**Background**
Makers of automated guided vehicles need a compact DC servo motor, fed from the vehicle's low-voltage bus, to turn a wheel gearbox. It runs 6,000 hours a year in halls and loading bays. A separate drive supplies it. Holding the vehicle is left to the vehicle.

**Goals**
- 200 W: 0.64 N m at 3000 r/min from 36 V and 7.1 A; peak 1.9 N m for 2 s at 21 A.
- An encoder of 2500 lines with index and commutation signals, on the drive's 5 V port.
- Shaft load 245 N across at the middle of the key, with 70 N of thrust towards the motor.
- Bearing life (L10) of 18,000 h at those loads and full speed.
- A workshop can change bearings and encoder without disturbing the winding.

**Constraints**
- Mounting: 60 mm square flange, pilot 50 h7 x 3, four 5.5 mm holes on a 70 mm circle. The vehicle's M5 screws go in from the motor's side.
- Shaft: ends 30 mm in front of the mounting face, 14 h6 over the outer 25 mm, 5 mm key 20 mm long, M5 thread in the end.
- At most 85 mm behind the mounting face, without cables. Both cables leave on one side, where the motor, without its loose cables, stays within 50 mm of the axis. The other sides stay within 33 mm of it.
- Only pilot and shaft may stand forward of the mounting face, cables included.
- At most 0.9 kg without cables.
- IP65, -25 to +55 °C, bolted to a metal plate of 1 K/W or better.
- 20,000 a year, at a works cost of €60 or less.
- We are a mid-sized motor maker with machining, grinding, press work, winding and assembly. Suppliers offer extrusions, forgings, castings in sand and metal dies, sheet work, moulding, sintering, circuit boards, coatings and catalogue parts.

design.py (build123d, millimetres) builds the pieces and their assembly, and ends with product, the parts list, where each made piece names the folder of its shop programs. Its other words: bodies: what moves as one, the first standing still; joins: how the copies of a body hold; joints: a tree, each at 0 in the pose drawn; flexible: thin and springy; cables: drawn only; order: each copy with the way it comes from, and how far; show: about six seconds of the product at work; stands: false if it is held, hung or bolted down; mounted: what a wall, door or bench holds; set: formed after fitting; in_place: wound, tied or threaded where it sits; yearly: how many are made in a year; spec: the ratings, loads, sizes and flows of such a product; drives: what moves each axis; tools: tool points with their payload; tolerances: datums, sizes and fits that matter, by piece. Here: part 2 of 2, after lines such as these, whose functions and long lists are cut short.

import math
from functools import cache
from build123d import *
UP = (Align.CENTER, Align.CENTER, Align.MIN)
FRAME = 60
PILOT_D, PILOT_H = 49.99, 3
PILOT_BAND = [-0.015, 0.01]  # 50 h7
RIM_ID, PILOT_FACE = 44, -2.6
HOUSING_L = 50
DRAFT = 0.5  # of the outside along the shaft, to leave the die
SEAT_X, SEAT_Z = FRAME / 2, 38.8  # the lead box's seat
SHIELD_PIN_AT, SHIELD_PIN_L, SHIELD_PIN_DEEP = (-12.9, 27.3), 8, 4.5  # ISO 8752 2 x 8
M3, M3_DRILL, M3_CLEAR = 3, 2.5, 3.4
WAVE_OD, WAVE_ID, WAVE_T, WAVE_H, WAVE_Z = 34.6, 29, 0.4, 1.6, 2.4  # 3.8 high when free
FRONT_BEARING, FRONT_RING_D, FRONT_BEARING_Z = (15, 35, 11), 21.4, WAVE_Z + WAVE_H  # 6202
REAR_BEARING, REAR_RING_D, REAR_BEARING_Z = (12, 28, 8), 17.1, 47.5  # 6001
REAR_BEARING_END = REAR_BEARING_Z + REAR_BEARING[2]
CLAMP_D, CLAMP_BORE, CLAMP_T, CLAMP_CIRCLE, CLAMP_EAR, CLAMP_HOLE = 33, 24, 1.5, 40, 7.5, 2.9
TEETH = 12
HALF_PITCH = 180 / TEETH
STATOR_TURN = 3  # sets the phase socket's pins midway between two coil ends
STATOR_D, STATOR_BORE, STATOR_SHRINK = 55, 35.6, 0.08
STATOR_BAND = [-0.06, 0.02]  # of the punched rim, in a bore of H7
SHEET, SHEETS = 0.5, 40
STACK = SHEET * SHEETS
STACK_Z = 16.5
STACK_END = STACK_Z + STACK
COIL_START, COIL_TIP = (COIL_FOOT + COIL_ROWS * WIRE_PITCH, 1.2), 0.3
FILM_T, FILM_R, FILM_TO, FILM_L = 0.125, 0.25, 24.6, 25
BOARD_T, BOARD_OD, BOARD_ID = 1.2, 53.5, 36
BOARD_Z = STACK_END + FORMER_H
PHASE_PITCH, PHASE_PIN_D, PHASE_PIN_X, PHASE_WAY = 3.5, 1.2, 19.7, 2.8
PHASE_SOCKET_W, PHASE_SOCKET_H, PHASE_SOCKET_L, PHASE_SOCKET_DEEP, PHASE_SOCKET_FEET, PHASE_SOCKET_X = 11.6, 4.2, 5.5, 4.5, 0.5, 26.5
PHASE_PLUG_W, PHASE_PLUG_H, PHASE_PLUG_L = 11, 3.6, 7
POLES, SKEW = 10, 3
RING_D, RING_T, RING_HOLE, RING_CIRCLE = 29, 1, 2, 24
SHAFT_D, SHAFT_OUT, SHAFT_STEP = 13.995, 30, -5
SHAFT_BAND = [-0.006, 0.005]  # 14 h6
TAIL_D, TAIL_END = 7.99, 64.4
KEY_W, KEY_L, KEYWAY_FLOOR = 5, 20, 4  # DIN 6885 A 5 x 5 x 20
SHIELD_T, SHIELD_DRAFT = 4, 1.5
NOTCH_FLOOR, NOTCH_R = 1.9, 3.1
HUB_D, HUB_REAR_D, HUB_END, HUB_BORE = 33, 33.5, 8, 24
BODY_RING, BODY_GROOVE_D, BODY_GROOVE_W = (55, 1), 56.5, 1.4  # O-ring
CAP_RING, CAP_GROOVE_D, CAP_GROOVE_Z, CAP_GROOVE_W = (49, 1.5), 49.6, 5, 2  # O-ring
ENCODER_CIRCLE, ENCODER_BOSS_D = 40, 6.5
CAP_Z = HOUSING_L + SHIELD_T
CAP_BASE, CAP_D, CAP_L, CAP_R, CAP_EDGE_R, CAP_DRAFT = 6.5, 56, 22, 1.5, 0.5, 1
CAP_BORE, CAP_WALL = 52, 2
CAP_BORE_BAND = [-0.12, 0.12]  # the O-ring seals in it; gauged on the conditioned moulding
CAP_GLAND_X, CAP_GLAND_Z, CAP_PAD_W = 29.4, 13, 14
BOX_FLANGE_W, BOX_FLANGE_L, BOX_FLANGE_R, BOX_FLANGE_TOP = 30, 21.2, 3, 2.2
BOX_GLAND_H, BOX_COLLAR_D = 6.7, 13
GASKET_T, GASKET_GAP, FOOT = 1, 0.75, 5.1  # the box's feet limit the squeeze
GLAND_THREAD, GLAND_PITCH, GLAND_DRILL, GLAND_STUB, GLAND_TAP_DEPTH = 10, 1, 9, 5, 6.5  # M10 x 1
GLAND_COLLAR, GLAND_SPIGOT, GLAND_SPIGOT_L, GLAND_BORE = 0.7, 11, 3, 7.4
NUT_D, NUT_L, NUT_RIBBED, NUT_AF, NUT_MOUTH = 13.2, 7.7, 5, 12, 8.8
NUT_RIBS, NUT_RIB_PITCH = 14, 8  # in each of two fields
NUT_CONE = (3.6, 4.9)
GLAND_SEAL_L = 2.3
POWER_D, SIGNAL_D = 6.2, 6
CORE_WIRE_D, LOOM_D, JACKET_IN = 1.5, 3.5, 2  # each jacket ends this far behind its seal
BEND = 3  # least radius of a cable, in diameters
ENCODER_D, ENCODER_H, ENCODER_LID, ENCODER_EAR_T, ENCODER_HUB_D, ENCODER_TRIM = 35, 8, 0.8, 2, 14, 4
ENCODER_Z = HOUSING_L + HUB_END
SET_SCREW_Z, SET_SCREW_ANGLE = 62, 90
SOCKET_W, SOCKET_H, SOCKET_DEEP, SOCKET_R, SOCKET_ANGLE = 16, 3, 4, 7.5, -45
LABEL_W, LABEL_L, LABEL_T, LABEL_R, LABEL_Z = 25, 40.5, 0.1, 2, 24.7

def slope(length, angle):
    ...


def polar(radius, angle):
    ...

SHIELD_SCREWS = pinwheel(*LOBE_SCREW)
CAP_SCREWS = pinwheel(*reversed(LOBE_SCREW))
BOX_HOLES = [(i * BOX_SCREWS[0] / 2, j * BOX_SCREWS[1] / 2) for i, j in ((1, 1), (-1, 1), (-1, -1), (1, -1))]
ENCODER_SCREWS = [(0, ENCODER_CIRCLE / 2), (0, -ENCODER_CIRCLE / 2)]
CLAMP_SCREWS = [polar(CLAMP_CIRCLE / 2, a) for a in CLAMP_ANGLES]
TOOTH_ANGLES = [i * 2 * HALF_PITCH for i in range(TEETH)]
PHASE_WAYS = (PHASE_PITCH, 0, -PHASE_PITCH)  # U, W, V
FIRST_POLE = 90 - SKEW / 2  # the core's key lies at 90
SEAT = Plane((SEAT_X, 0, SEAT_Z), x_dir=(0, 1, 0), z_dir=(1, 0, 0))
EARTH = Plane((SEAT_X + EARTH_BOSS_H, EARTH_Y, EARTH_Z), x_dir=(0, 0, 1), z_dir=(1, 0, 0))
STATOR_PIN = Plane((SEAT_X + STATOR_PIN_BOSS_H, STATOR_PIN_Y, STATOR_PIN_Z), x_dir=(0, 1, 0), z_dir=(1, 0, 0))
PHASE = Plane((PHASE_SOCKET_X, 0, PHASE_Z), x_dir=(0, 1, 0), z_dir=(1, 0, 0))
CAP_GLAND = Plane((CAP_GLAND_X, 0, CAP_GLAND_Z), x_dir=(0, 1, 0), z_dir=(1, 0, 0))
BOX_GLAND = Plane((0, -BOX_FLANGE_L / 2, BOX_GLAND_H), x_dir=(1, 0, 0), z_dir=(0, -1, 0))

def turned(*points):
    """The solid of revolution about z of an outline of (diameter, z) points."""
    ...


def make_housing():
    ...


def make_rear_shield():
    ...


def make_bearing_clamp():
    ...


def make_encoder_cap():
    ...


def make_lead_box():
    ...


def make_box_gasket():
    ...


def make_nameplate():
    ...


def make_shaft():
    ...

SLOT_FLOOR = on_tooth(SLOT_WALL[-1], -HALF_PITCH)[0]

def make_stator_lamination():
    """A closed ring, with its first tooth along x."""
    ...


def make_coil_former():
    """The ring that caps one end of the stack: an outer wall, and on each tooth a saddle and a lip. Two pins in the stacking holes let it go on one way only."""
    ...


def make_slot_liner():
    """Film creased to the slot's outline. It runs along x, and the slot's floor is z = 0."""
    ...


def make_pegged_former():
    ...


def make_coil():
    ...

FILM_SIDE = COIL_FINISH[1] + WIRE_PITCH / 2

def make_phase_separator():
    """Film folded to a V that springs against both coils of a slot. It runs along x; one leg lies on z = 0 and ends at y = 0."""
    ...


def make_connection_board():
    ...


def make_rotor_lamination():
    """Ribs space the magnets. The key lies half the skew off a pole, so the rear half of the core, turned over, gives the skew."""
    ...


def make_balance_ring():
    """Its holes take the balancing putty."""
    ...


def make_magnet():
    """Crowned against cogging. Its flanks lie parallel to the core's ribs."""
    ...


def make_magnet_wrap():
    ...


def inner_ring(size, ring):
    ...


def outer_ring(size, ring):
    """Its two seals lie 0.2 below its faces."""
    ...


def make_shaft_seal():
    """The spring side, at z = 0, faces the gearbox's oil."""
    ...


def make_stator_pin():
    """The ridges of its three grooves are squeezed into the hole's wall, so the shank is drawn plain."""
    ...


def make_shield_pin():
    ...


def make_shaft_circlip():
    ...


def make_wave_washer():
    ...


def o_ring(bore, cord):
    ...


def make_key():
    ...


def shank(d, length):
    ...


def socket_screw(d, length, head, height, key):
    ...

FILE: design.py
def pan_screw(d, length, head, height):
    with BuildPart() as screw:
        Cylinder(head / 2, height, align=UP)
        fillet(screw.edges().group_by(Axis.Z)[-1], 0.55 * height)
        add(shank(d, length))
        for plane in (Plane.XZ, Plane.YZ):
            with BuildSketch(plane):
                Polygon((-0.3 * head, height), (-0.1 * head, 0.4 * height), (0.1 * head, 0.4 * height), (0.3 * head, height), align=None)
            extrude(amount=0.11 * d, both=True, mode=Mode.SUBTRACT)
    return screw.part


def make_set_screw():
    with BuildPart() as screw:
        add(shank(M3, 3))
        with BuildSketch():
            RegularPolygon(0.75, 6, major_radius=False)
        extrude(amount=-1.2, mode=Mode.SUBTRACT)
    return screw.part


def make_gland_body():
    top = GLAND_COLLAR + GLAND_SPIGOT_L
    return turned((GLAND_BORE, -GLAND_STUB), (GLAND_THREAD - 0.8, -GLAND_STUB), (GLAND_THREAD, 0.4 - GLAND_STUB), (GLAND_THREAD, 0), (BOX_COLLAR_D, 0), (BOX_COLLAR_D, GLAND_COLLAR - 0.1),
                  (GLAND_SPIGOT, GLAND_COLLAR - 0.1), (GLAND_SPIGOT, top - 0.4), (GLAND_SPIGOT - 0.8, top), (GLAND_BORE, top))


def make_gland_nut():
    with BuildPart() as nut:
        with BuildSketch():
            RegularPolygon(NUT_AF / 2, 6, major_radius=False)
        extrude(amount=NUT_L)
        add(turned((0, 0), (NUT_D, 0), (NUT_D, NUT_L - 0.4), (NUT_AF - 0.3, NUT_L), (0, NUT_L)), mode=Mode.INTERSECT)
        Cylinder(NUT_D / 2, NUT_RIBBED, align=UP)
        with BuildSketch(Plane.XY.offset(0.3)):
            for field in (0, 180):
                with PolarLocations(NUT_D / 2 + 0.1, NUT_RIBS, field, NUT_RIBS * NUT_RIB_PITCH):
                    Rectangle(0.45, 0.45, rotation=45)
        extrude(amount=NUT_RIBBED - 0.6, mode=Mode.SUBTRACT)
        add(turned((0, 0), (GLAND_SPIGOT, 0), (GLAND_SPIGOT, NUT_CONE[0]), (NUT_MOUTH, NUT_CONE[1]), (NUT_MOUTH, NUT_L), (0, NUT_L)), mode=Mode.SUBTRACT)
    return nut.part


def gland_seal(cable):
    """Rubber cone that the nut drives onto the cable's jacket; it is 0.4 longer than its room."""
    return turned((cable, 0), (GLAND_SPIGOT - 0.8, 0), (GLAND_SPIGOT - 0.8, GLAND_SEAL_L - 0.8), (NUT_MOUTH, GLAND_SEAL_L), (cable, GLAND_SEAL_L))


TAG_T, TAG_BEND, TAG_EYE_H = 0.3, 4.5, 6.15


def make_earth_tag():
    with BuildPart() as tag:
        with BuildSketch():
            Circle(2.75)
            Rectangle(TAG_BEND, 3, align=(Align.MIN, Align.CENTER))
            Circle(1.6, mode=Mode.SUBTRACT)
        extrude(amount=TAG_T)
        with BuildSketch(Plane.YZ.offset(TAG_BEND - TAG_T / 2)):
            Rectangle(3, TAG_EYE_H, align=(Align.CENTER, Align.MIN))
            with Locations((0, TAG_EYE_H)):
                Circle(1.5)
                Circle(0.7, mode=Mode.SUBTRACT)
        extrude(amount=TAG_T)
    return tag.part


def phase_ways(play=0):
    """The three noses of the phase plug; the chamfers key it."""
    with BuildSketch() as ways:
        with Locations(*[(y, 0) for y in PHASE_WAYS]):
            Rectangle(PHASE_WAY + 2 * play, PHASE_WAY + 2 * play)
        chamfer(ways.vertices().group_by(Axis.Y)[0], 0.5)
    return ways.sketch


def make_phase_socket():
    """Its mouth is z = 0 and the board lies on its -y side, where two feet lift it clear of the coils' solder joints."""
    foot, heel = -PHASE_SOCKET_H / 2 - PHASE_SOCKET_FEET, PHASE_PIN_X - PHASE_SOCKET_X
    with BuildPart() as socket:
        Box(PHASE_SOCKET_W, PHASE_SOCKET_H, PHASE_SOCKET_L, align=(Align.CENTER, Align.CENTER, Align.MAX))
        with Locations(*[(s * (PHASE_SOCKET_W / 2 - 0.6), foot, -0.5) for s in (-1, 1)]):
            Box(1.2, PHASE_SOCKET_FEET, 3.5, align=(Align.CENTER, Align.MIN, Align.MAX))
        extrude(phase_ways(0.03), amount=-PHASE_SOCKET_DEEP, mode=Mode.SUBTRACT)
        for y in PHASE_WAYS:
            with BuildLine() as leg:
                FilletPolyline((y, 0, -1.5), (y, 0, heel), (y, foot - BOARD_T - COIL_TIP, heel), radius=PHASE_PIN_D)
            with BuildSketch(Plane((y, 0, -1.5))):
                Circle(PHASE_PIN_D / 2)
            sweep(path=leg.wire())
    return socket.part


def make_phase_plug():
    with BuildPart() as plug:
        with BuildSketch():
            RectangleRounded(PHASE_PLUG_W, PHASE_PLUG_H, 0.5)
        extrude(amount=PHASE_PLUG_L)
        with BuildSketch():
            add(phase_ways())
            with Locations(*[(y, 0) for y in PHASE_WAYS]):
                Circle(PHASE_PIN_D / 2, mode=Mode.SUBTRACT)
        extrude(amount=0.2 - PHASE_SOCKET_DEEP)
    return plug.part


def socket_section(play=0):
    """The encoder's plug, with its key on top."""
    with BuildSketch() as section:
        Rectangle(SOCKET_W + 2 * play, SOCKET_H + 2 * play)
        with Locations((3, SOCKET_H / 2)):
            Rectangle(2 + 2 * play, 1.2 + 2 * play)
    return section.sketch


# The socket stands on the encoder's lid and faces across it, so that the loom lies in a loop on the lid
SOCKET = Plane((*polar(SOCKET_R, SOCKET_ANGLE), ENCODER_H + SOCKET_H / 2 + 0.8), x_dir=(*polar(1, SOCKET_ANGLE - 90), 0), z_dir=(*polar(-1, SOCKET_ANGLE), 0))
SET_SCREW = Pos(0, 0, SET_SCREW_Z - ENCODER_Z) * Rot(0, 0, SET_SCREW_ANGLE) * Rot(-90, 0, 0)


def make_encoder_body():
    with BuildPart() as body:
        Cylinder(ENCODER_D / 2, ENCODER_H, align=UP)
        fillet(body.edges().group_by(Axis.Z)[-1], 0.6)
        add(turned((0, 0), (HUB_BORE - 0.02, 0), (HUB_BORE - 0.02, -0.9), (HUB_BORE - 0.6, -1.2), (0, -1.2)))
        with BuildSketch():
            SlotCenterToCenter(ENCODER_CIRCLE, 8, rotation=90)
            # Slots let the body turn, for the last trim of the commutation tracks
            for middle in (90, 270):
                SlotArc(CenterArc((0, 0), ENCODER_CIRCLE / 2, middle - ENCODER_TRIM, 2 * ENCODER_TRIM, mode=Mode.PRIVATE), 2.7, mode=Mode.SUBTRACT)
        extrude(amount=ENCODER_EAR_T)
        with BuildSketch(SOCKET):
            Rectangle(SOCKET_W + 2, SOCKET_H + 2.6)
        extrude(amount=-SOCKET_DEEP - 1)
        extrude(SOCKET * socket_section(0.05), amount=-SOCKET_DEEP, mode=Mode.SUBTRACT)
        room, ceiling = ENCODER_HUB_D + 0.6, ENCODER_H - ENCODER_LID
        add(turned((0, -2), (HUB_BORE - 3, -2), (HUB_BORE - 3, 0.3), (room, 0.3), (room, ceiling), (0, ceiling)), mode=Mode.SUBTRACT)
        # The key reaches the hub's set screw through this hole
        with Locations(SET_SCREW):
            Cylinder(M3_CLEAR / 2, ENCODER_D, align=UP, mode=Mode.SUBTRACT)
    return body.part


def make_encoder_hub():
    """It locks on the round tail at any angle: the key holds it at the U track's edge while direct current holds the rotor, and is then tightened."""
    top = TAIL_END + 0.2 - ENCODER_Z
    with BuildPart() as hub:
        add(turned((8.6, 1), (ENCODER_HUB_D, 1), (ENCODER_HUB_D, top), (8, top), (8, 1.3)))
        with Locations(SET_SCREW):
            Cylinder(M3 / 2, ENCODER_HUB_D, align=UP, mode=Mode.SUBTRACT)
    return hub.part


ENCODER_PLUG_OUT = 2.5


def make_encoder_plug():
    with BuildPart() as plug:
        extrude(socket_section(), amount=-SOCKET_DEEP)
        Box(SOCKET_W + 1, SOCKET_H + 1, ENCODER_PLUG_OUT, align=UP)
    return plug.part


POWER_PLUG, SIGNAL_PLUG, PLUG_L, PLUG_WALL = (2, 2, 5.7), (5, 3, 3), 22, 0.7  # columns, rows, pitch


def plug_height(plug):
    return plug[1] * plug[2] + 2 * PLUG_WALL


def lead_plug(columns, rows, pitch):
    """It lies on its side on z = 0; the cable enters at y = 0 and the keyed contacts point to +y."""
    width, height = columns * pitch + 2 * PLUG_WALL, rows * pitch + 2 * PLUG_WALL
    with BuildPart() as plug:
        with BuildSketch(Plane.XZ):
            RectangleRounded(width, height, 1, align=(Align.CENTER, Align.MIN))
        extrude(amount=-(PLUG_L - 8))
        with BuildSketch(Plane.XZ.offset(-PLUG_L)) as contacts:
            with Locations((0, height / 2)):
                with GridLocations(pitch, pitch, columns, rows):
                    Rectangle(0.8 * pitch, 0.8 * pitch)
            chamfer(contacts.vertices().group_by(Axis.Y)[0], 0.18 * pitch)
            with Locations((0, height / 2)):
                with GridLocations(pitch, pitch, columns, rows):
                    Circle(0.22 * pitch, mode=Mode.SUBTRACT)
        extrude(amount=8)
        with BuildSketch(Plane.YZ):
            Polygon(*[(y, height + z) for y, z in ((9, 0), (11, 0), (11, 1.4), (17, 1.4), (17, 0.5), (19.5, 1.6), (19.5, 2.4), (3, 3), (3, 2), (9, 1.4))], align=None)
        extrude(amount=2, both=True)
    return plug.part


MOTOR = Plane((0, 0, FRAME / 2), x_dir=(-1, 0, 0), z_dir=(0, 1, 0)).location
SHAFT_ANGLE = -5
SHIELD = MOTOR * Pos(0, 0, HOUSING_L)
CAP = MOTOR * Pos(0, 0, CAP_Z)
BOX = MOTOR * SEAT.location
ENCODER = MOTOR * Pos(0, 0, ENCODER_Z)
POWER_GLAND = BOX * BOX_GLAND.location
SIGNAL_GLAND = CAP * CAP_GLAND.location
SEAL_FOOT = GLAND_COLLAR + GLAND_SPIGOT_L


def point(place, at, heading):
    """A point of a cable's way and its direction there, given in the coordinates of a place."""
    plane = Plane(place)
    here = plane.from_local_coords(at)
    return here, (plane.from_local_coords(Vector(at) + Vector(heading)) - here).normalized()


def laid(start, d, *moves):
    """A cable's way on from a point. A move is a straight length, or (angle, axis): a bend of three diameters' radius about that direction."""
    way = [start]
    for move in moves:
        at, heading = way[-1]
        if isinstance(move, tuple):
            angle, axis = move[0], Axis((0, 0, 0), move[1])
            arm, steps = heading.cross(axis.direction) * BEND * d, math.ceil(angle / 30)
            way += [(at - arm + arm.rotate(axis, angle * k / steps), heading.rotate(axis, angle * k / steps)) for k in range(1, steps + 1)]
        else:
            way.append((at + heading * move, heading))
    return way


# The power cable turns from the lip of its seal, inside the nut's wide mouth, and so stays behind the mounting face
POWER_TILT = math.degrees(math.asin((FRAME - plug_height(POWER_PLUG)) / (4 * BEND * POWER_D)))
POWER_WAY = laid(point(POWER_GLAND, (0, 0, SEAL_FOOT - JACKET_IN), (0, 0, 1)), POWER_D,
                 JACKET_IN + GLAND_SEAL_L, (180, Vector(0, 0, -1).rotate(Axis.Y, -POWER_TILT)), 35)
SIGNAL_DROP = (FRAME - plug_height(SIGNAL_PLUG)) / 2 - BEND * SIGNAL_D
SIGNAL_WAY = laid(point(SIGNAL_GLAND, (0, 0, SEAL_FOOT - JACKET_IN), (0, 0, 1)), SIGNAL_D,
                  JACKET_IN + NUT_L, (90, (0, -1, -1)), SIGNAL_DROP * math.sqrt(2), (45, (1, 0, 0)), 5)
POWER_PLUG_AT, SIGNAL_PLUG_AT = [(way[-1][0].X, way[-1][0].Y) for way in (POWER_WAY, SIGNAL_WAY)]


def along(z, turn=0):
    return MOTOR * Pos(0, 0, z) * Rot(0, 0, turn)


def on_stator(z, turn=0):
    return along(z, STATOR_TURN + turn)


def on_rotor(z, turn=0):
    return along(z, SHAFT_ANGLE + turn)


if __name__ == "__main__":
    stator_lamination, rotor_lamination, balance_ring, magnet = make_stator_lamination(), make_rotor_lamination(), make_balance_ring(), make_magnet()
    liner, coil, separator = make_slot_liner(), make_coil(), make_phase_separator()
    gland_body, gland_nut = make_gland_body(), make_gland_nut()
    shield_screw, encoder_screw, clamp_screw = socket_screw(3, 8, 5.5, 2, 2), socket_screw(2.5, 6, 4.5, 2.5, 2), socket_screw(2.5, 8, 4.5, 2.5, 2)
    cap_screw, box_screw = pan_screw(3, 10, 5.6, 2.4), pan_screw(2, 5, 4, 1.6)
    assembly = Compound(children=[
        MOTOR * make_housing(),  # Housing-1
        SHIELD * make_rear_shield(),  # Rear shield-1
        CAP * make_encoder_cap(),  # Encoder cap-1
        BOX * make_lead_box(),  # Lead box-1
        BOX * Pos(0, 0, (GASKET_GAP - GASKET_T) / 2) * make_box_gasket(),  # Box gasket-1
        *[place * gland_body for place in (POWER_GLAND, SIGNAL_GLAND)],  # Gland body
        POWER_GLAND * Pos(0, 0, GLAND_COLLAR) * Rot(0, 0, -10) * gland_nut,  # Gland nut-1
        SIGNAL_GLAND * Pos(0, 0, GLAND_COLLAR) * Rot(0, 0, 80) * gland_nut,  # Gland nut-2
        POWER_GLAND * Pos(0, 0, SEAL_FOOT) * gland_seal(POWER_D),  # Power gland seal-1
        SIGNAL_GLAND * Pos(0, 0, SEAL_FOOT) * gland_seal(SIGNAL_D),  # Signal gland seal-1
        MOTOR * Pos(0, FRAME / 2 - slope(LABEL_Z, DRAFT), LABEL_Z) * Rot(DRAFT - 90, 0, 0) * make_nameplate(),  # Nameplate-1
        *[on_stator(STACK_Z + i * SHEET) * stator_lamination for i in range(SHEETS)],  # Stator lamination
        on_stator(STACK_Z) * Rot(180, 0, 0) * make_coil_former(),  # Coil former-1
        on_stator(STACK_END) * make_pegged_former(),  # Pegged former-1
        *[on_stator(STACK_Z + STACK / 2, a + HALF_PITCH) * Pos(SLOT_FLOOR, 0) * Rot(0, -90, 0) * liner for a in TOOTH_ANGLES],  # Slot liner
        *[on_stator(STACK_Z + STACK / 2, a) * coil for a in TOOTH_ANGLES],  # Coil
        *[on_stator(STACK_Z + STACK / 2, a) * Plane((FILM_TO, FILM_SIDE), x_dir=(0, 0, -1), z_dir=(0, 1, 0)).location * separator for a in TOOTH_ANGLES],  # Phase separator
        on_stator(BOARD_Z) * make_connection_board(),  # Connection board-1
        MOTOR * PHASE.location * make_phase_socket(),  # Phase socket-1
        MOTOR * PHASE.location * make_phase_plug(),  # Phase plug-1
        MOTOR * STATOR_PIN.location * make_stator_pin(),  # Stator pin-1
        SHIELD * Pos(*SHIELD_PIN_AT, -SHIELD_PIN_DEEP) * make_shield_pin(),  # Shield pin-1
        on_rotor(0) * make_shaft(),  # Shaft-1
        on_rotor(0) * Plane((0, KEYWAY_FLOOR, KEY_L / 2 - SHAFT_OUT), x_dir=(0, 0, 1), z_dir=(0, 1, 0)).location * make_key(),  # Key-1
        *[on_rotor(STACK_Z + i * SHEET) * rotor_lamination for i in range(SHEETS // 2)],  # Rotor lamination
        *[on_rotor(STACK_Z + (i + 1) * SHEET) * Rot(0, 180, 0) * rotor_lamination for i in range(SHEETS // 2, SHEETS)],  # Rotor lamination
        *[on_rotor(z) * balance_ring for z in (STACK_Z - RING_T, STACK_END)],  # Balance ring
        *[on_rotor(STACK_Z + row * STACK / 2, FIRST_POLE + row * SKEW + i * 360 / POLES) * magnet for row in (0, 1) for i in range(POLES)],  # Magnet
        along(STACK_Z) * make_magnet_wrap(),  # Magnet wrap-1
        along(FRONT_BEARING_Z) * inner_ring(FRONT_BEARING, FRONT_RING_D),  # Front bearing inner ring-1
        along(FRONT_BEARING_Z) * outer_ring(FRONT_BEARING, FRONT_RING_D),  # Front bearing outer ring-1
        along(REAR_BEARING_Z) * inner_ring(REAR_BEARING, REAR_RING_D),  # Rear bearing inner ring-1
        along(REAR_BEARING_Z) * outer_ring(REAR_BEARING, REAR_RING_D),  # Rear bearing outer ring-1
        along(REAR_BEARING_Z - CLAMP_T) * make_bearing_clamp(),  # Bearing clamp-1
        *[along(REAR_BEARING_Z - CLAMP_T) * Pos(x, y) * Rot(180, 0, 0) * clamp_screw for x, y in CLAMP_SCREWS],  # Clamp screw
        along(REAR_BEARING_END) * make_shaft_circlip(),  # Shaft circlip-1
        along(WAVE_Z) * make_wave_washer(),  # Wave washer-1
        along(PILOT_FACE) * make_shaft_seal(),  # Shaft seal-1
        along(HOUSING_L - BODY_GROOVE_W / 2) * o_ring(*BODY_RING),  # Shield O-ring-1
        SHIELD * Pos(0, 0, CAP_GROOVE_Z + CAP_GROOVE_W / 2) * o_ring(*CAP_RING),  # Cap O-ring-1
        ENCODER * make_encoder_body(),  # Encoder body-1
        ENCODER * make_encoder_hub(),  # Encoder hub-1
        ENCODER * SET_SCREW * Pos(0, 0, TAIL_D / 2 + 3) * make_set_screw(),  # Hub set screw-1
        ENCODER * SOCKET.location * make_encoder_plug(),  # Encoder plug-1
        MOTOR * EARTH.location * make_earth_tag(),  # Earth tag-1
        MOTOR * EARTH.location * Pos(0, 0, TAG_T) * pan_screw(3, 5, 5.6, 2.4),  # Earth screw-1
        *[SHIELD * Pos(x, y, NOTCH_FLOOR) * shield_screw for x, y in SHIELD_SCREWS],  # Shield screw
        *[CAP * Pos(x, y, CAP_BASE) * cap_screw for x, y in CAP_SCREWS],  # Cap screw
        *[BOX * Pos(x, y, BOX_FLANGE_TOP) * box_screw for x, y in BOX_HOLES],  # Box screw
        *[ENCODER * Pos(x, y, ENCODER_EAR_T) * encoder_screw for x, y in ENCODER_SCREWS],  # Encoder screw
        Pos(*POWER_PLUG_AT) * lead_plug(*POWER_PLUG),  # Power plug-1
        Pos(*SIGNAL_PLUG_AT) * lead_plug(*SIGNAL_PLUG),  # Signal plug-1
    ])


def cable(d, finish, way):
    return {"d": d, "finish": finish, "through": [["frame", list(at), list(heading)] for at, heading in way]}


def copies(name, count):
    return [f"{name}-{i + 1}" for i in range(count)]


def male(d, pitch, length):
    return [{"male": True, "d": d, "pitch": pitch, "from": [0, 0, 0], "to": [0, 0, -length]}]


def gland_thread(d, start, end, is_male=True):
    return {"male": is_male, "d": d, "pitch": GLAND_PITCH, "from": [0, 0, start], "to": [0, 0, end]}


GLAND = "cable gland M10 x 1, cable 5 to 7 mm, nylon, IP68, ribbed cap nut"
ENCODER_KIT = "optical kit encoder 35 mm, bore 8, 2500 lines, ABZ and UVW for 10 poles, 5 V 0.15 A"
FRONT, BACK, CABLE_SIDE, TOP = [0, -1, 0], [0, 1, 0], [-1, 0, 0], [0, 0, 1]
KEY_SIDE = list(Plane(on_rotor(0)).y_dir)
STATOR_SHEETS, ROTOR_SHEETS, MAGNETS = copies("Stator lamination", SHEETS), copies("Rotor lamination", SHEETS), copies("Magnet", 2 * POLES)
CORE_HALVES = [(ROTOR_SHEETS[:SHEETS // 2], MAGNETS[:POLES]), (ROTOR_SHEETS[SHEETS // 2:], MAGNETS[POLES:])]
LINERS, COILS, SEPARATORS = copies("Slot liner", TEETH), copies("Coil", TEETH), copies("Phase separator", TEETH)
GLAND_X, JACKET_END = SEAT_X + BOX_GLAND_H, SEAT_Z - BOX_FLANGE_L / 2 - SEAL_FOOT + JACKET_IN


def from_jacket(x, y):
    """A core that leaves the power cable's jacket so far off its middle, to 2.2 before the end of the gland's bore."""
    return [point(MOTOR, (GLAND_X + x, y, z), (0, 0, 1)) for z in (JACKET_END, JACKET_END + 4.5)]


def phase_lead(way, in_jacket):
    """From the back of the phase plug, in one bend, to the jacket."""
    bend = laid(point(MOTOR * PHASE.location, (way, 0, PHASE_PLUG_L), (0, 0, 1)), CORE_WIRE_D, (90, TOP))
    return [*bend, *[(at, -heading) for at, heading in reversed(from_jacket(*in_jacket))]]


def encoder_loom():
    """The loose cores, 75 long: from the jacket through the gland, in a loop over the encoder's lid, to the plug. The cap lifts 40 without pulling on them."""
    radius, mouth = BEND * LOOM_D, CAP_GLAND_X - GLAND_STUB
    start = point(ENCODER, (mouth, 0, SOCKET.origin.Z), (-1, 0, 0))
    loop = laid(start, LOOM_D, (90, FRONT), radius * (1 + math.sqrt(2)) - mouth, (180 - SOCKET_ANGLE, BACK))
    return [(SIGNAL_WAY[0][0], -SIGNAL_WAY[0][1]), *loop, point(ENCODER * SOCKET.location, (0, 0, ENCODER_PLUG_OUT), (0, 0, -1))]


product = {
    "name": "Brushless servo motor 60 mm, 200 W, 36 V, with encoder",
    "yearly": 20000,
    "pieces": {
        "Housing": {"folder": "housing", "material": "aluminium A380", "finish": "aluminium"},
        "Rear shield": {"folder": "rear_shield", "material": "aluminium A380", "finish": "aluminium"},
        "Encoder cap": {"folder": "encoder_cap", "material": "PA6-GF30", "finish": "#2c2e34 plastic"},
        "Lead box": {"folder": "lead_box", "material": "PA6-GF30", "finish": "#232428 plastic"},
        "Box gasket": {"folder": "box_gasket", "material": "rubber NBR", "finish": "black rubber"},
        "Nameplate": {"folder": "nameplate", "material": "PET", "finish": "white plastic"},
        "Stator lamination": {"folder": "stator_lamination", "material": "electrical steel M400-50A", "finish": "grey steel"},
        # In air of 40 C the winding reaches about 100 C on a metal plate of 1 K/W, and 150 C on a bracket of 2 K/W; formers, films and wire are a class F system (155 C)
        "Coil former": {"folder": "coil_former", "material": "PBT-GF30", "finish": "black plastic"},
        "Pegged former": {"folder": "pegged_former", "material": "PBT-GF30", "finish": "black plastic", "set": True},
        "Coil": {"folder": "coil", "material": "copper", "finish": "copper", "flexible": True},
        "Slot liner": {"folder": "slot_liner", "material": "PET", "finish": "#efe9d6 plastic"},
        "Phase separator": {"folder": "phase_separator", "material": "PET", "finish": "#efe9d6 plastic"},
        "Connection board": {"folder": "connection_board", "material": "FR4", "finish": "green plastic"},
        "Shaft": {"folder": "shaft", "material": "steel C45", "finish": "bright steel"},
        "Rotor lamination": {"folder": "rotor_lamination", "material": "electrical steel M400-50A", "finish": "grey steel"},
        "Balance ring": {"folder": "balance_ring", "material": "brass C260", "finish": "brass"},
        "Bearing clamp": {"folder": "bearing_clamp", "material": "steel DC01", "finish": "zinc steel"},
        "Key": {"bought": "parallel key DIN6885 A 5 x 5 x 20, steel C45", "material": "steel C45", "finish": "grey steel", "grams": 3.7},
        "Magnet": {"bought": "arc magnet NdFeB N50SH 9.4 x 3 x 10, nickel plated", "material": "NdFeB", "finish": "nickel", "grams": 1.8},
        "Magnet wrap": {"bought": "glass fibre banding tape 20 x 0.1, class F", "material": "glass fibre", "finish": "#d9c98f plastic", "grams": 0.4},
        "Front bearing inner ring": {"bought": "BEARING 6202"},
        "Front bearing outer ring": {"bought": "BEARING 6202"},
        "Rear bearing inner ring": {"bought": "BEARING 6001"},
        "Rear bearing outer ring": {"bought": "BEARING 6001"},
        "Shaft circlip": {"bought": "shaft circlip DIN 471 12 x 1, groove 11.5 x 1.1", "material": "spring steel", "finish": "blackened spring steel", "grams": 0.5},
        "Stator pin": {"bought": "grooved pin 2 x 4, round head, steel, ISO 8746", "material": "mild steel", "finish": "zinc steel", "grams": 0.15},
        "Shield pin": {"bought": "slotted spring pin ISO 8752 2 x 8, heavy duty, 2.82 kN", "material": "spring steel", "finish": "oiled spring steel", "grams": 0.12, "flexible": True},
        "Phase socket": {"bought": "keyed board socket, angled, 3 poles, 3.5 mm pitch, 15 A, 30 A for 10 s, 130 C", "material": "PBT-GF30", "finish": "black plastic", "grams": 0.7},
        "Phase plug": {"bought": "keyed crimp plug, 3 poles, 3.5 mm pitch, 0.75 mm2, 15 A, 30 A for 10 s, 130 C", "material": "PBT-GF30", "finish": "white plastic", "grams": 0.9},
        "Wave washer": {"bought": "wave spring washer for bearing 6202, 34.6 x 29 x 0.4, 60 N", "material": "spring steel", "finish": "bright steel", "grams": 0.88, "flexible": True},
        "Shaft seal": {"bought": "rotary shaft seal 15 x 28 x 4, type AS, nbr", "material": "rubber NBR", "finish": "black rubber", "grams": 3},
        "Shield O-ring": {"bought": "ORING 55x1"},
        "Cap O-ring": {"bought": "ORING 49x1.5"},
        "Encoder body": {"bought": ENCODER_KIT, "material": "PBT-GF30", "finish": "black plastic", "grams": 14},
        "Encoder hub": {"bought": ENCODER_KIT, "material": "aluminium 6061-T6", "finish": "aluminium", "grams": 4,
                        "threads": [{"male": False, "d": M3, "pitch": 0.5, "from": list((SET_SCREW * Pos(0, 0, ENCODER_HUB_D / 2)).position), "to": list((SET_SCREW * Pos(0, 0, 4)).position)}]},
        "Hub set screw": {"bought": "ISO4026 M3x3"},
        "Encoder plug": {"bought": "keyed crimp plug, 15 poles, 1.0 mm pitch, 1 A", "material": "PA6", "finish": "white plastic", "grams": 0.6},
        # A compact gland for motor outlets; its claws are drawn as part of the rubber cone
        "Gland body": {"bought": GLAND, "material": "PA6", "finish": "#232428 plastic", "grams": 0.53,
                       "threads": [gland_thread(GLAND_THREAD, 0, -GLAND_STUB), gland_thread(GLAND_SPIGOT, GLAND_COLLAR, GLAND_COLLAR + GLAND_SPIGOT_L)]},
        "Gland nut": {"bought": GLAND, "material": "PA6", "finish": "#232428 plastic", "grams": 0.4, "threads": [gland_thread(GLAND_SPIGOT, 0, NUT_CONE[0], False)]},
        "Power gland seal": {"bought": GLAND, "material": "rubber NBR", "finish": "black rubber", "grams": 0.15},
        "Signal gland seal": {"bought": GLAND, "material": "rubber NBR", "finish": "black rubber", "grams": 0.2},
        "Earth tag": {"bought": "serrated solder tag M3, tail bent up 90 deg", "material": "brass C260", "finish": "tin", "grams": 0.1},
        "Earth screw": {"bought": "ISO7045 M3x5"},
        # Every screw is set with medium-strength thread locker, but for the earth screw, which its serrated tag locks
        "Shield screw": {"bought": "low head socket screw DIN 7984 M3x8", "material": "bolt steel 23MnB4", "finish": "blackened steel", "grams": 0.75, "threads": male(3, 0.5, 8)},
        "Cap screw": {"bought": "ISO7045 M3x10", "finish": "blackened steel"},
        "Box screw": {"bought": "ISO7045 M2x5", "finish": "blackened steel"},
        "Encoder screw": {"bought": "ISO4762 M2.5x6"},
        "Clamp screw": {"bought": "ISO4762 M2.5x8"},
        "Power plug": {"bought": "latching power plug, 4 poles, 5.7 mm pitch, 23 A", "material": "PA6", "finish": "white plastic", "grams": 5},
        "Signal plug": {"bought": "latching signal plug, 15 poles, 3 mm pitch, 5 A", "material": "PA6", "finish": "white plastic", "grams": 8},
    },
    "bodies": {
        "frame": ["Housing-1"],
        "rotor": ["Shaft-1", "Key-1", *ROTOR_SHEETS, *MAGNETS, "Magnet wrap-1", *copies("Balance ring", 2), "Front bearing inner ring-1", "Rear bearing inner ring-1", "Shaft circlip-1",
                  "Encoder hub-1", "Hub set screw-1"],
    },
    "joins": [
        # The sheets of the stator and of each half of the core are bonded by their self-bonding varnish
        *[[a, b, "glue"] for stack in (STATOR_SHEETS, *[sheets for sheets, _ in CORE_HALVES]) for a, b in zip(stack, stack[1:])],
        # The stack is shrunk into the bare housing, warmed to 170 C, with a film of slow retaining compound for 200 C on its rim, which holds it when the housing runs hot
        *[[sheet, "Housing-1", "press"] for sheet in STATOR_SHEETS],
        ["Coil former-1", STATOR_SHEETS[0], "glue"],
        ["Pegged former-1", STATOR_SHEETS[-1], "glue"],
        *[[liner, STATOR_SHEETS[SHEETS // 2], "glue"] for liner in LINERS],
        *[[coil, film, "glue"] for films in (LINERS, SEPARATORS) for coil, film in zip(COILS, films)],
        *[[piece, "Connection board-1", "solder"] for piece in (*COILS, "Phase socket-1")],
        ["Pegged former-1", "Connection board-1", "stake"],
        # Core and rings slide on and are bonded with retaining compound; the sheets' keys clock the core and back up the bond
        *[[piece, "Shaft-1", "glue"] for piece in (*ROTOR_SHEETS, *copies("Balance ring", 2))],
        *[[piece, "Shaft-1", "press"] for piece in ("Key-1", "Front bearing inner ring-1", "Rear bearing inner ring-1")],
        # Each magnet is bonded to all the sheets under it, and the tape to all the magnets
        *[[magnet, sheets[SHEETS // 4], "glue"] for sheets, row in CORE_HALVES for magnet in row],
        ["Magnet wrap-1", "Magnet-1", "glue"],
        # The magnets' adhesive also takes the rings
        ["Balance ring-1", ROTOR_SHEETS[0], "glue"],
        ["Balance ring-2", ROTOR_SHEETS[-1], "glue"],
        *[[piece, "Housing-1", "press"] for piece in ("Shaft seal-1", "Stator pin-1", "Shield pin-1")],
        ["Shaft circlip-1", "Shaft-1", "snap"],
        # Each plug is pushed into its socket, where its spring contacts grip the pins; the contacts aren't drawn
        ["Encoder plug-1", "Encoder body-1", "press"],
        ["Phase plug-1", "Phase socket-1", "press"],
        # Sealant closes and locks the glands' threads
        ["Gland body-1", "Lead box-1", "glue"],
        ["Gland body-2", "Encoder cap-1", "glue"],
        ["Nameplate-1", "Housing-1", "glue"],
    ],
    "joints": [{"name": "shaft", "type": "hinge", "on": "frame", "moves": "rotor", "at": [0, 0, FRAME / 2], "axis": FRONT}],
    "drives": [{"joint": "shaft", "by": ["Stator lamination-11", "Magnet-1"], "rated": 0.64, "peak": 1.9, "speed": 18000, "brake": False}],
    # The motor carries no payload: this is the 245 N that its shaft may take across
    "tools": [{"on": "Shaft-1", "at": [0, KEY_L / 2 - SHAFT_OUT, FRAME / 2], "payload_kg": 25}],
    # Supply: 36 V bus of the separate drive, whose three half bridges give 7.1 A rated and 21 A peak; the vehicle's fuse and stop button cut that bus.
    #   The drive guards the winding by its overload trip (I2t): 21 A for 2 s, which warms the winding by 24 K and the cable by 9 K, and no more than 7.1 A for long.
    #   Motor: power plug, power cable (4 x 0.75 mm2), cores U, V and W, phase plug and socket, connection board, 12 coils in star. Earth: fourth core, tag, housing.
    # Supply: 5 V 0.15 A from the drive's encoder port.
    #   Encoder: signal plug, screened cable (supply and six pairs: A, B, Z, U, V, W), its loose cores as a loom, encoder plug. There is no brake and no fan.
    "cables": [
        cable(POWER_D, "black rubber", POWER_WAY),
        *[cable(CORE_WIRE_D, f"{colour} plastic", phase_lead(way, at)) for way, at, colour in zip(PHASE_WAYS, ((1, 1), (1, -1), (-1, -1)), ("red", "white", "blue"))],
        cable(CORE_WIRE_D, "green plastic", [*from_jacket(-1, 1), point(MOTOR * EARTH.location, (TAG_BEND, 0, TAG_EYE_H), (1, -0.6, 0.3))]),
        cable(SIGNAL_D, "black rubber", SIGNAL_WAY),
        cable(LOOM_D, "grey plastic", encoder_loom()),
    ],

    # Each cable is threaded through its gland and cover before its inner plug is fitted
    "order": [
        # The stack is bonded on a mandrel, lined, capped and wound; it is varnished once the board is soldered
        {"group": "stator", "steps": [
            *[{"put": [sheet], "from": BACK, "travel": 5} for sheet in STATOR_SHEETS],
            {"put": LINERS, "from": BACK, "travel": 25},
            {"put": ["Coil former-1"], "from": FRONT, "travel": 10},
            {"put": ["Pegged former-1"], "from": BACK, "travel": 10},
            *[{"put": [coil], "in_place": "wound"} for coil in COILS],
            {"put": SEPARATORS, "from": BACK, "travel": 35},
            {"put": ["Connection board-1"], "from": BACK, "travel": 10},
            {"put": ["Phase socket-1"], "from": BACK, "travel": 10},
        ]},
        *[{"group": f"core {i + 1}", "steps": [*[{"put": [sheet], "from": BACK, "travel": 5} for sheet in sheets], {"put": row, "from": BACK, "travel": 20}]}
          for i, (sheets, row) in enumerate(CORE_HALVES)],
        {"group": "shield", "steps": [
            {"put": ["Rear shield-1"]},
            {"put": ["Rear bearing inner ring-1", "Rear bearing outer ring-1"], "from": FRONT, "travel": 15},
            {"put": ["Bearing clamp-1"], "from": FRONT, "travel": 10},
            {"put": copies("Clamp screw", len(CLAMP_SCREWS)), "from": FRONT, "travel": 15},
            {"put": ["Shield O-ring-1"], "from": FRONT, "travel": 10},
            {"put": ["Cap O-ring-1"], "from": BACK, "travel": 10},
        ]},
        {"group": "rotor", "steps": [
            {"put": ["Shaft-1"]},
            *[{"put": [piece], "from": FRONT, "travel": 75} for piece in ("Balance ring-2", "@core 2", "@core 1", "Balance ring-1")],
            {"put": ["Magnet wrap-1"], "in_place": "wound"},
            # Both bearings are pressed on by their inner rings, the rear one through the shield's bore
            {"put": ["Front bearing inner ring-1", "Front bearing outer ring-1"], "from": FRONT, "travel": 50},
            {"put": ["@shield"], "from": BACK, "travel": 25},
            {"put": ["Shaft circlip-1"], "from": BACK, "travel": 15},
        ]},
        {"put": ["Housing-1"]},
        {"put": ["Stator pin-1"], "from": CABLE_SIDE, "travel": 10},
        {"put": ["Shield pin-1"], "from": BACK, "travel": 10},
        {"put": ["@stator"], "from": BACK, "travel": 45},
        # The shield's register is wiped clean of compound, and the rest goes in once the housing has cooled
        {"put": ["Wave washer-1"], "from": BACK, "travel": 55},
        {"put": ["@rotor"], "from": BACK, "travel": 90},
        {"put": copies("Shield screw", 4), "from": BACK, "travel": 15},
        {"put": ["Shaft seal-1"], "from": FRONT, "travel": 40},
        {"put": ["Encoder body-1", "Encoder hub-1"], "from": BACK, "travel": 25},
        {"put": copies("Encoder screw", 2), "from": BACK, "travel": 20},
        {"put": ["Hub set screw-1"], "from": list(Plane(ENCODER * SET_SCREW).z_dir), "travel": 25},
        {"put": ["Encoder plug-1"], "from": list(Plane(ENCODER * SOCKET.location).z_dir), "travel": 10},
        {"put": ["Encoder cap-1"], "from": BACK, "travel": 30},
        {"put": copies("Cap screw", 4), "from": BACK, "travel": 30},
        {"put": ["Gland body-2"], "from": CABLE_SIDE, "travel": 15},
        {"put": ["Signal gland seal-1"], "from": CABLE_SIDE, "travel": 15},
        {"put": ["Gland nut-2"], "from": CABLE_SIDE, "travel": 15},
        {"put": ["Earth tag-1"], "from": CABLE_SIDE, "travel": 15},
        {"put": ["Earth screw-1"], "from": CABLE_SIDE, "travel": 15},
        {"put": ["Box gasket-1"], "from": CABLE_SIDE, "travel": 15},
        {"put": ["Phase plug-1"], "from": CABLE_SIDE, "travel": 15},
        {"put": ["Lead box-1"], "from": CABLE_SIDE, "travel": 20},
        {"put": copies("Box screw", 4), "from": CABLE_SIDE, "travel": 20},
        {"put": ["Gland body-1"], "from": FRONT, "travel": 15},
        {"put": ["Power gland seal-1"], "from": FRONT, "travel": 15},
        {"put": ["Gland nut-1"], "from": FRONT, "travel": 15},
        {"put": ["Key-1"], "from": KEY_SIDE, "travel": 10},
        {"put": ["Nameplate-1"], "from": TOP, "travel": 10},
        {"put": ["Power plug-1", "Signal plug-1"], "from": TOP, "travel": 20},
    ],
    "show": [{"move": {"shaft": 90}, "seconds": 0.8}, {"move": {"shaft": -90}, "seconds": 1}, {"move": {"shaft": 1440}, "seconds": 3.2, "steady": True}, {"move": {"shaft": 1080}, "seconds": 1}],
    "tolerances": {
        "Housing": {"features": [{"at": [0, STATOR_D / 2, STACK_Z + STACK / 2], "size": "H7"}, {"at": [0, PILOT_D / 2, -PILOT_H / 2], "size": PILOT_BAND}]},
        "Stator lamination": {"features": [{"at": [0, (STATOR_D + STATOR_SHRINK) / 2, SHEET / 2], "size": STATOR_BAND}]},
        "Shaft": {"features": [{"at": [0, -SHAFT_D / 2, KEY_L / 2 - SHAFT_OUT], "size": SHAFT_BAND}]},
        "Encoder cap": {"features": [{"at": [0, CAP_BORE / 2, CAP_GROOVE_Z + CAP_GROOVE_W / 2 - SHIELD_T], "size": CAP_BORE_BAND}]},
    },
    "stands": False,
    "mounted": ["Housing-1"],
    "spec": {
        "grams": 800,
        "volts": 36, "watts": 250, "ip": 65,  # power taken at the rated 200 W
        "mates": [["Housing-1", "PCD 70"], ["Shaft-1", "M5"]],
        "loads": [{"on": "Shaft-1", "newtons": 245, "way": [0, 0, -1], "at": [0, KEY_L / 2 - SHAFT_OUT, FRAME / 2]},
                  {"on": "Shaft-1", "newtons": 70, "way": BACK, "at": [0, -SHAFT_OUT, FRAME / 2]}, {"joint": "shaft", "newton_metres": 1.9}],
    },
}
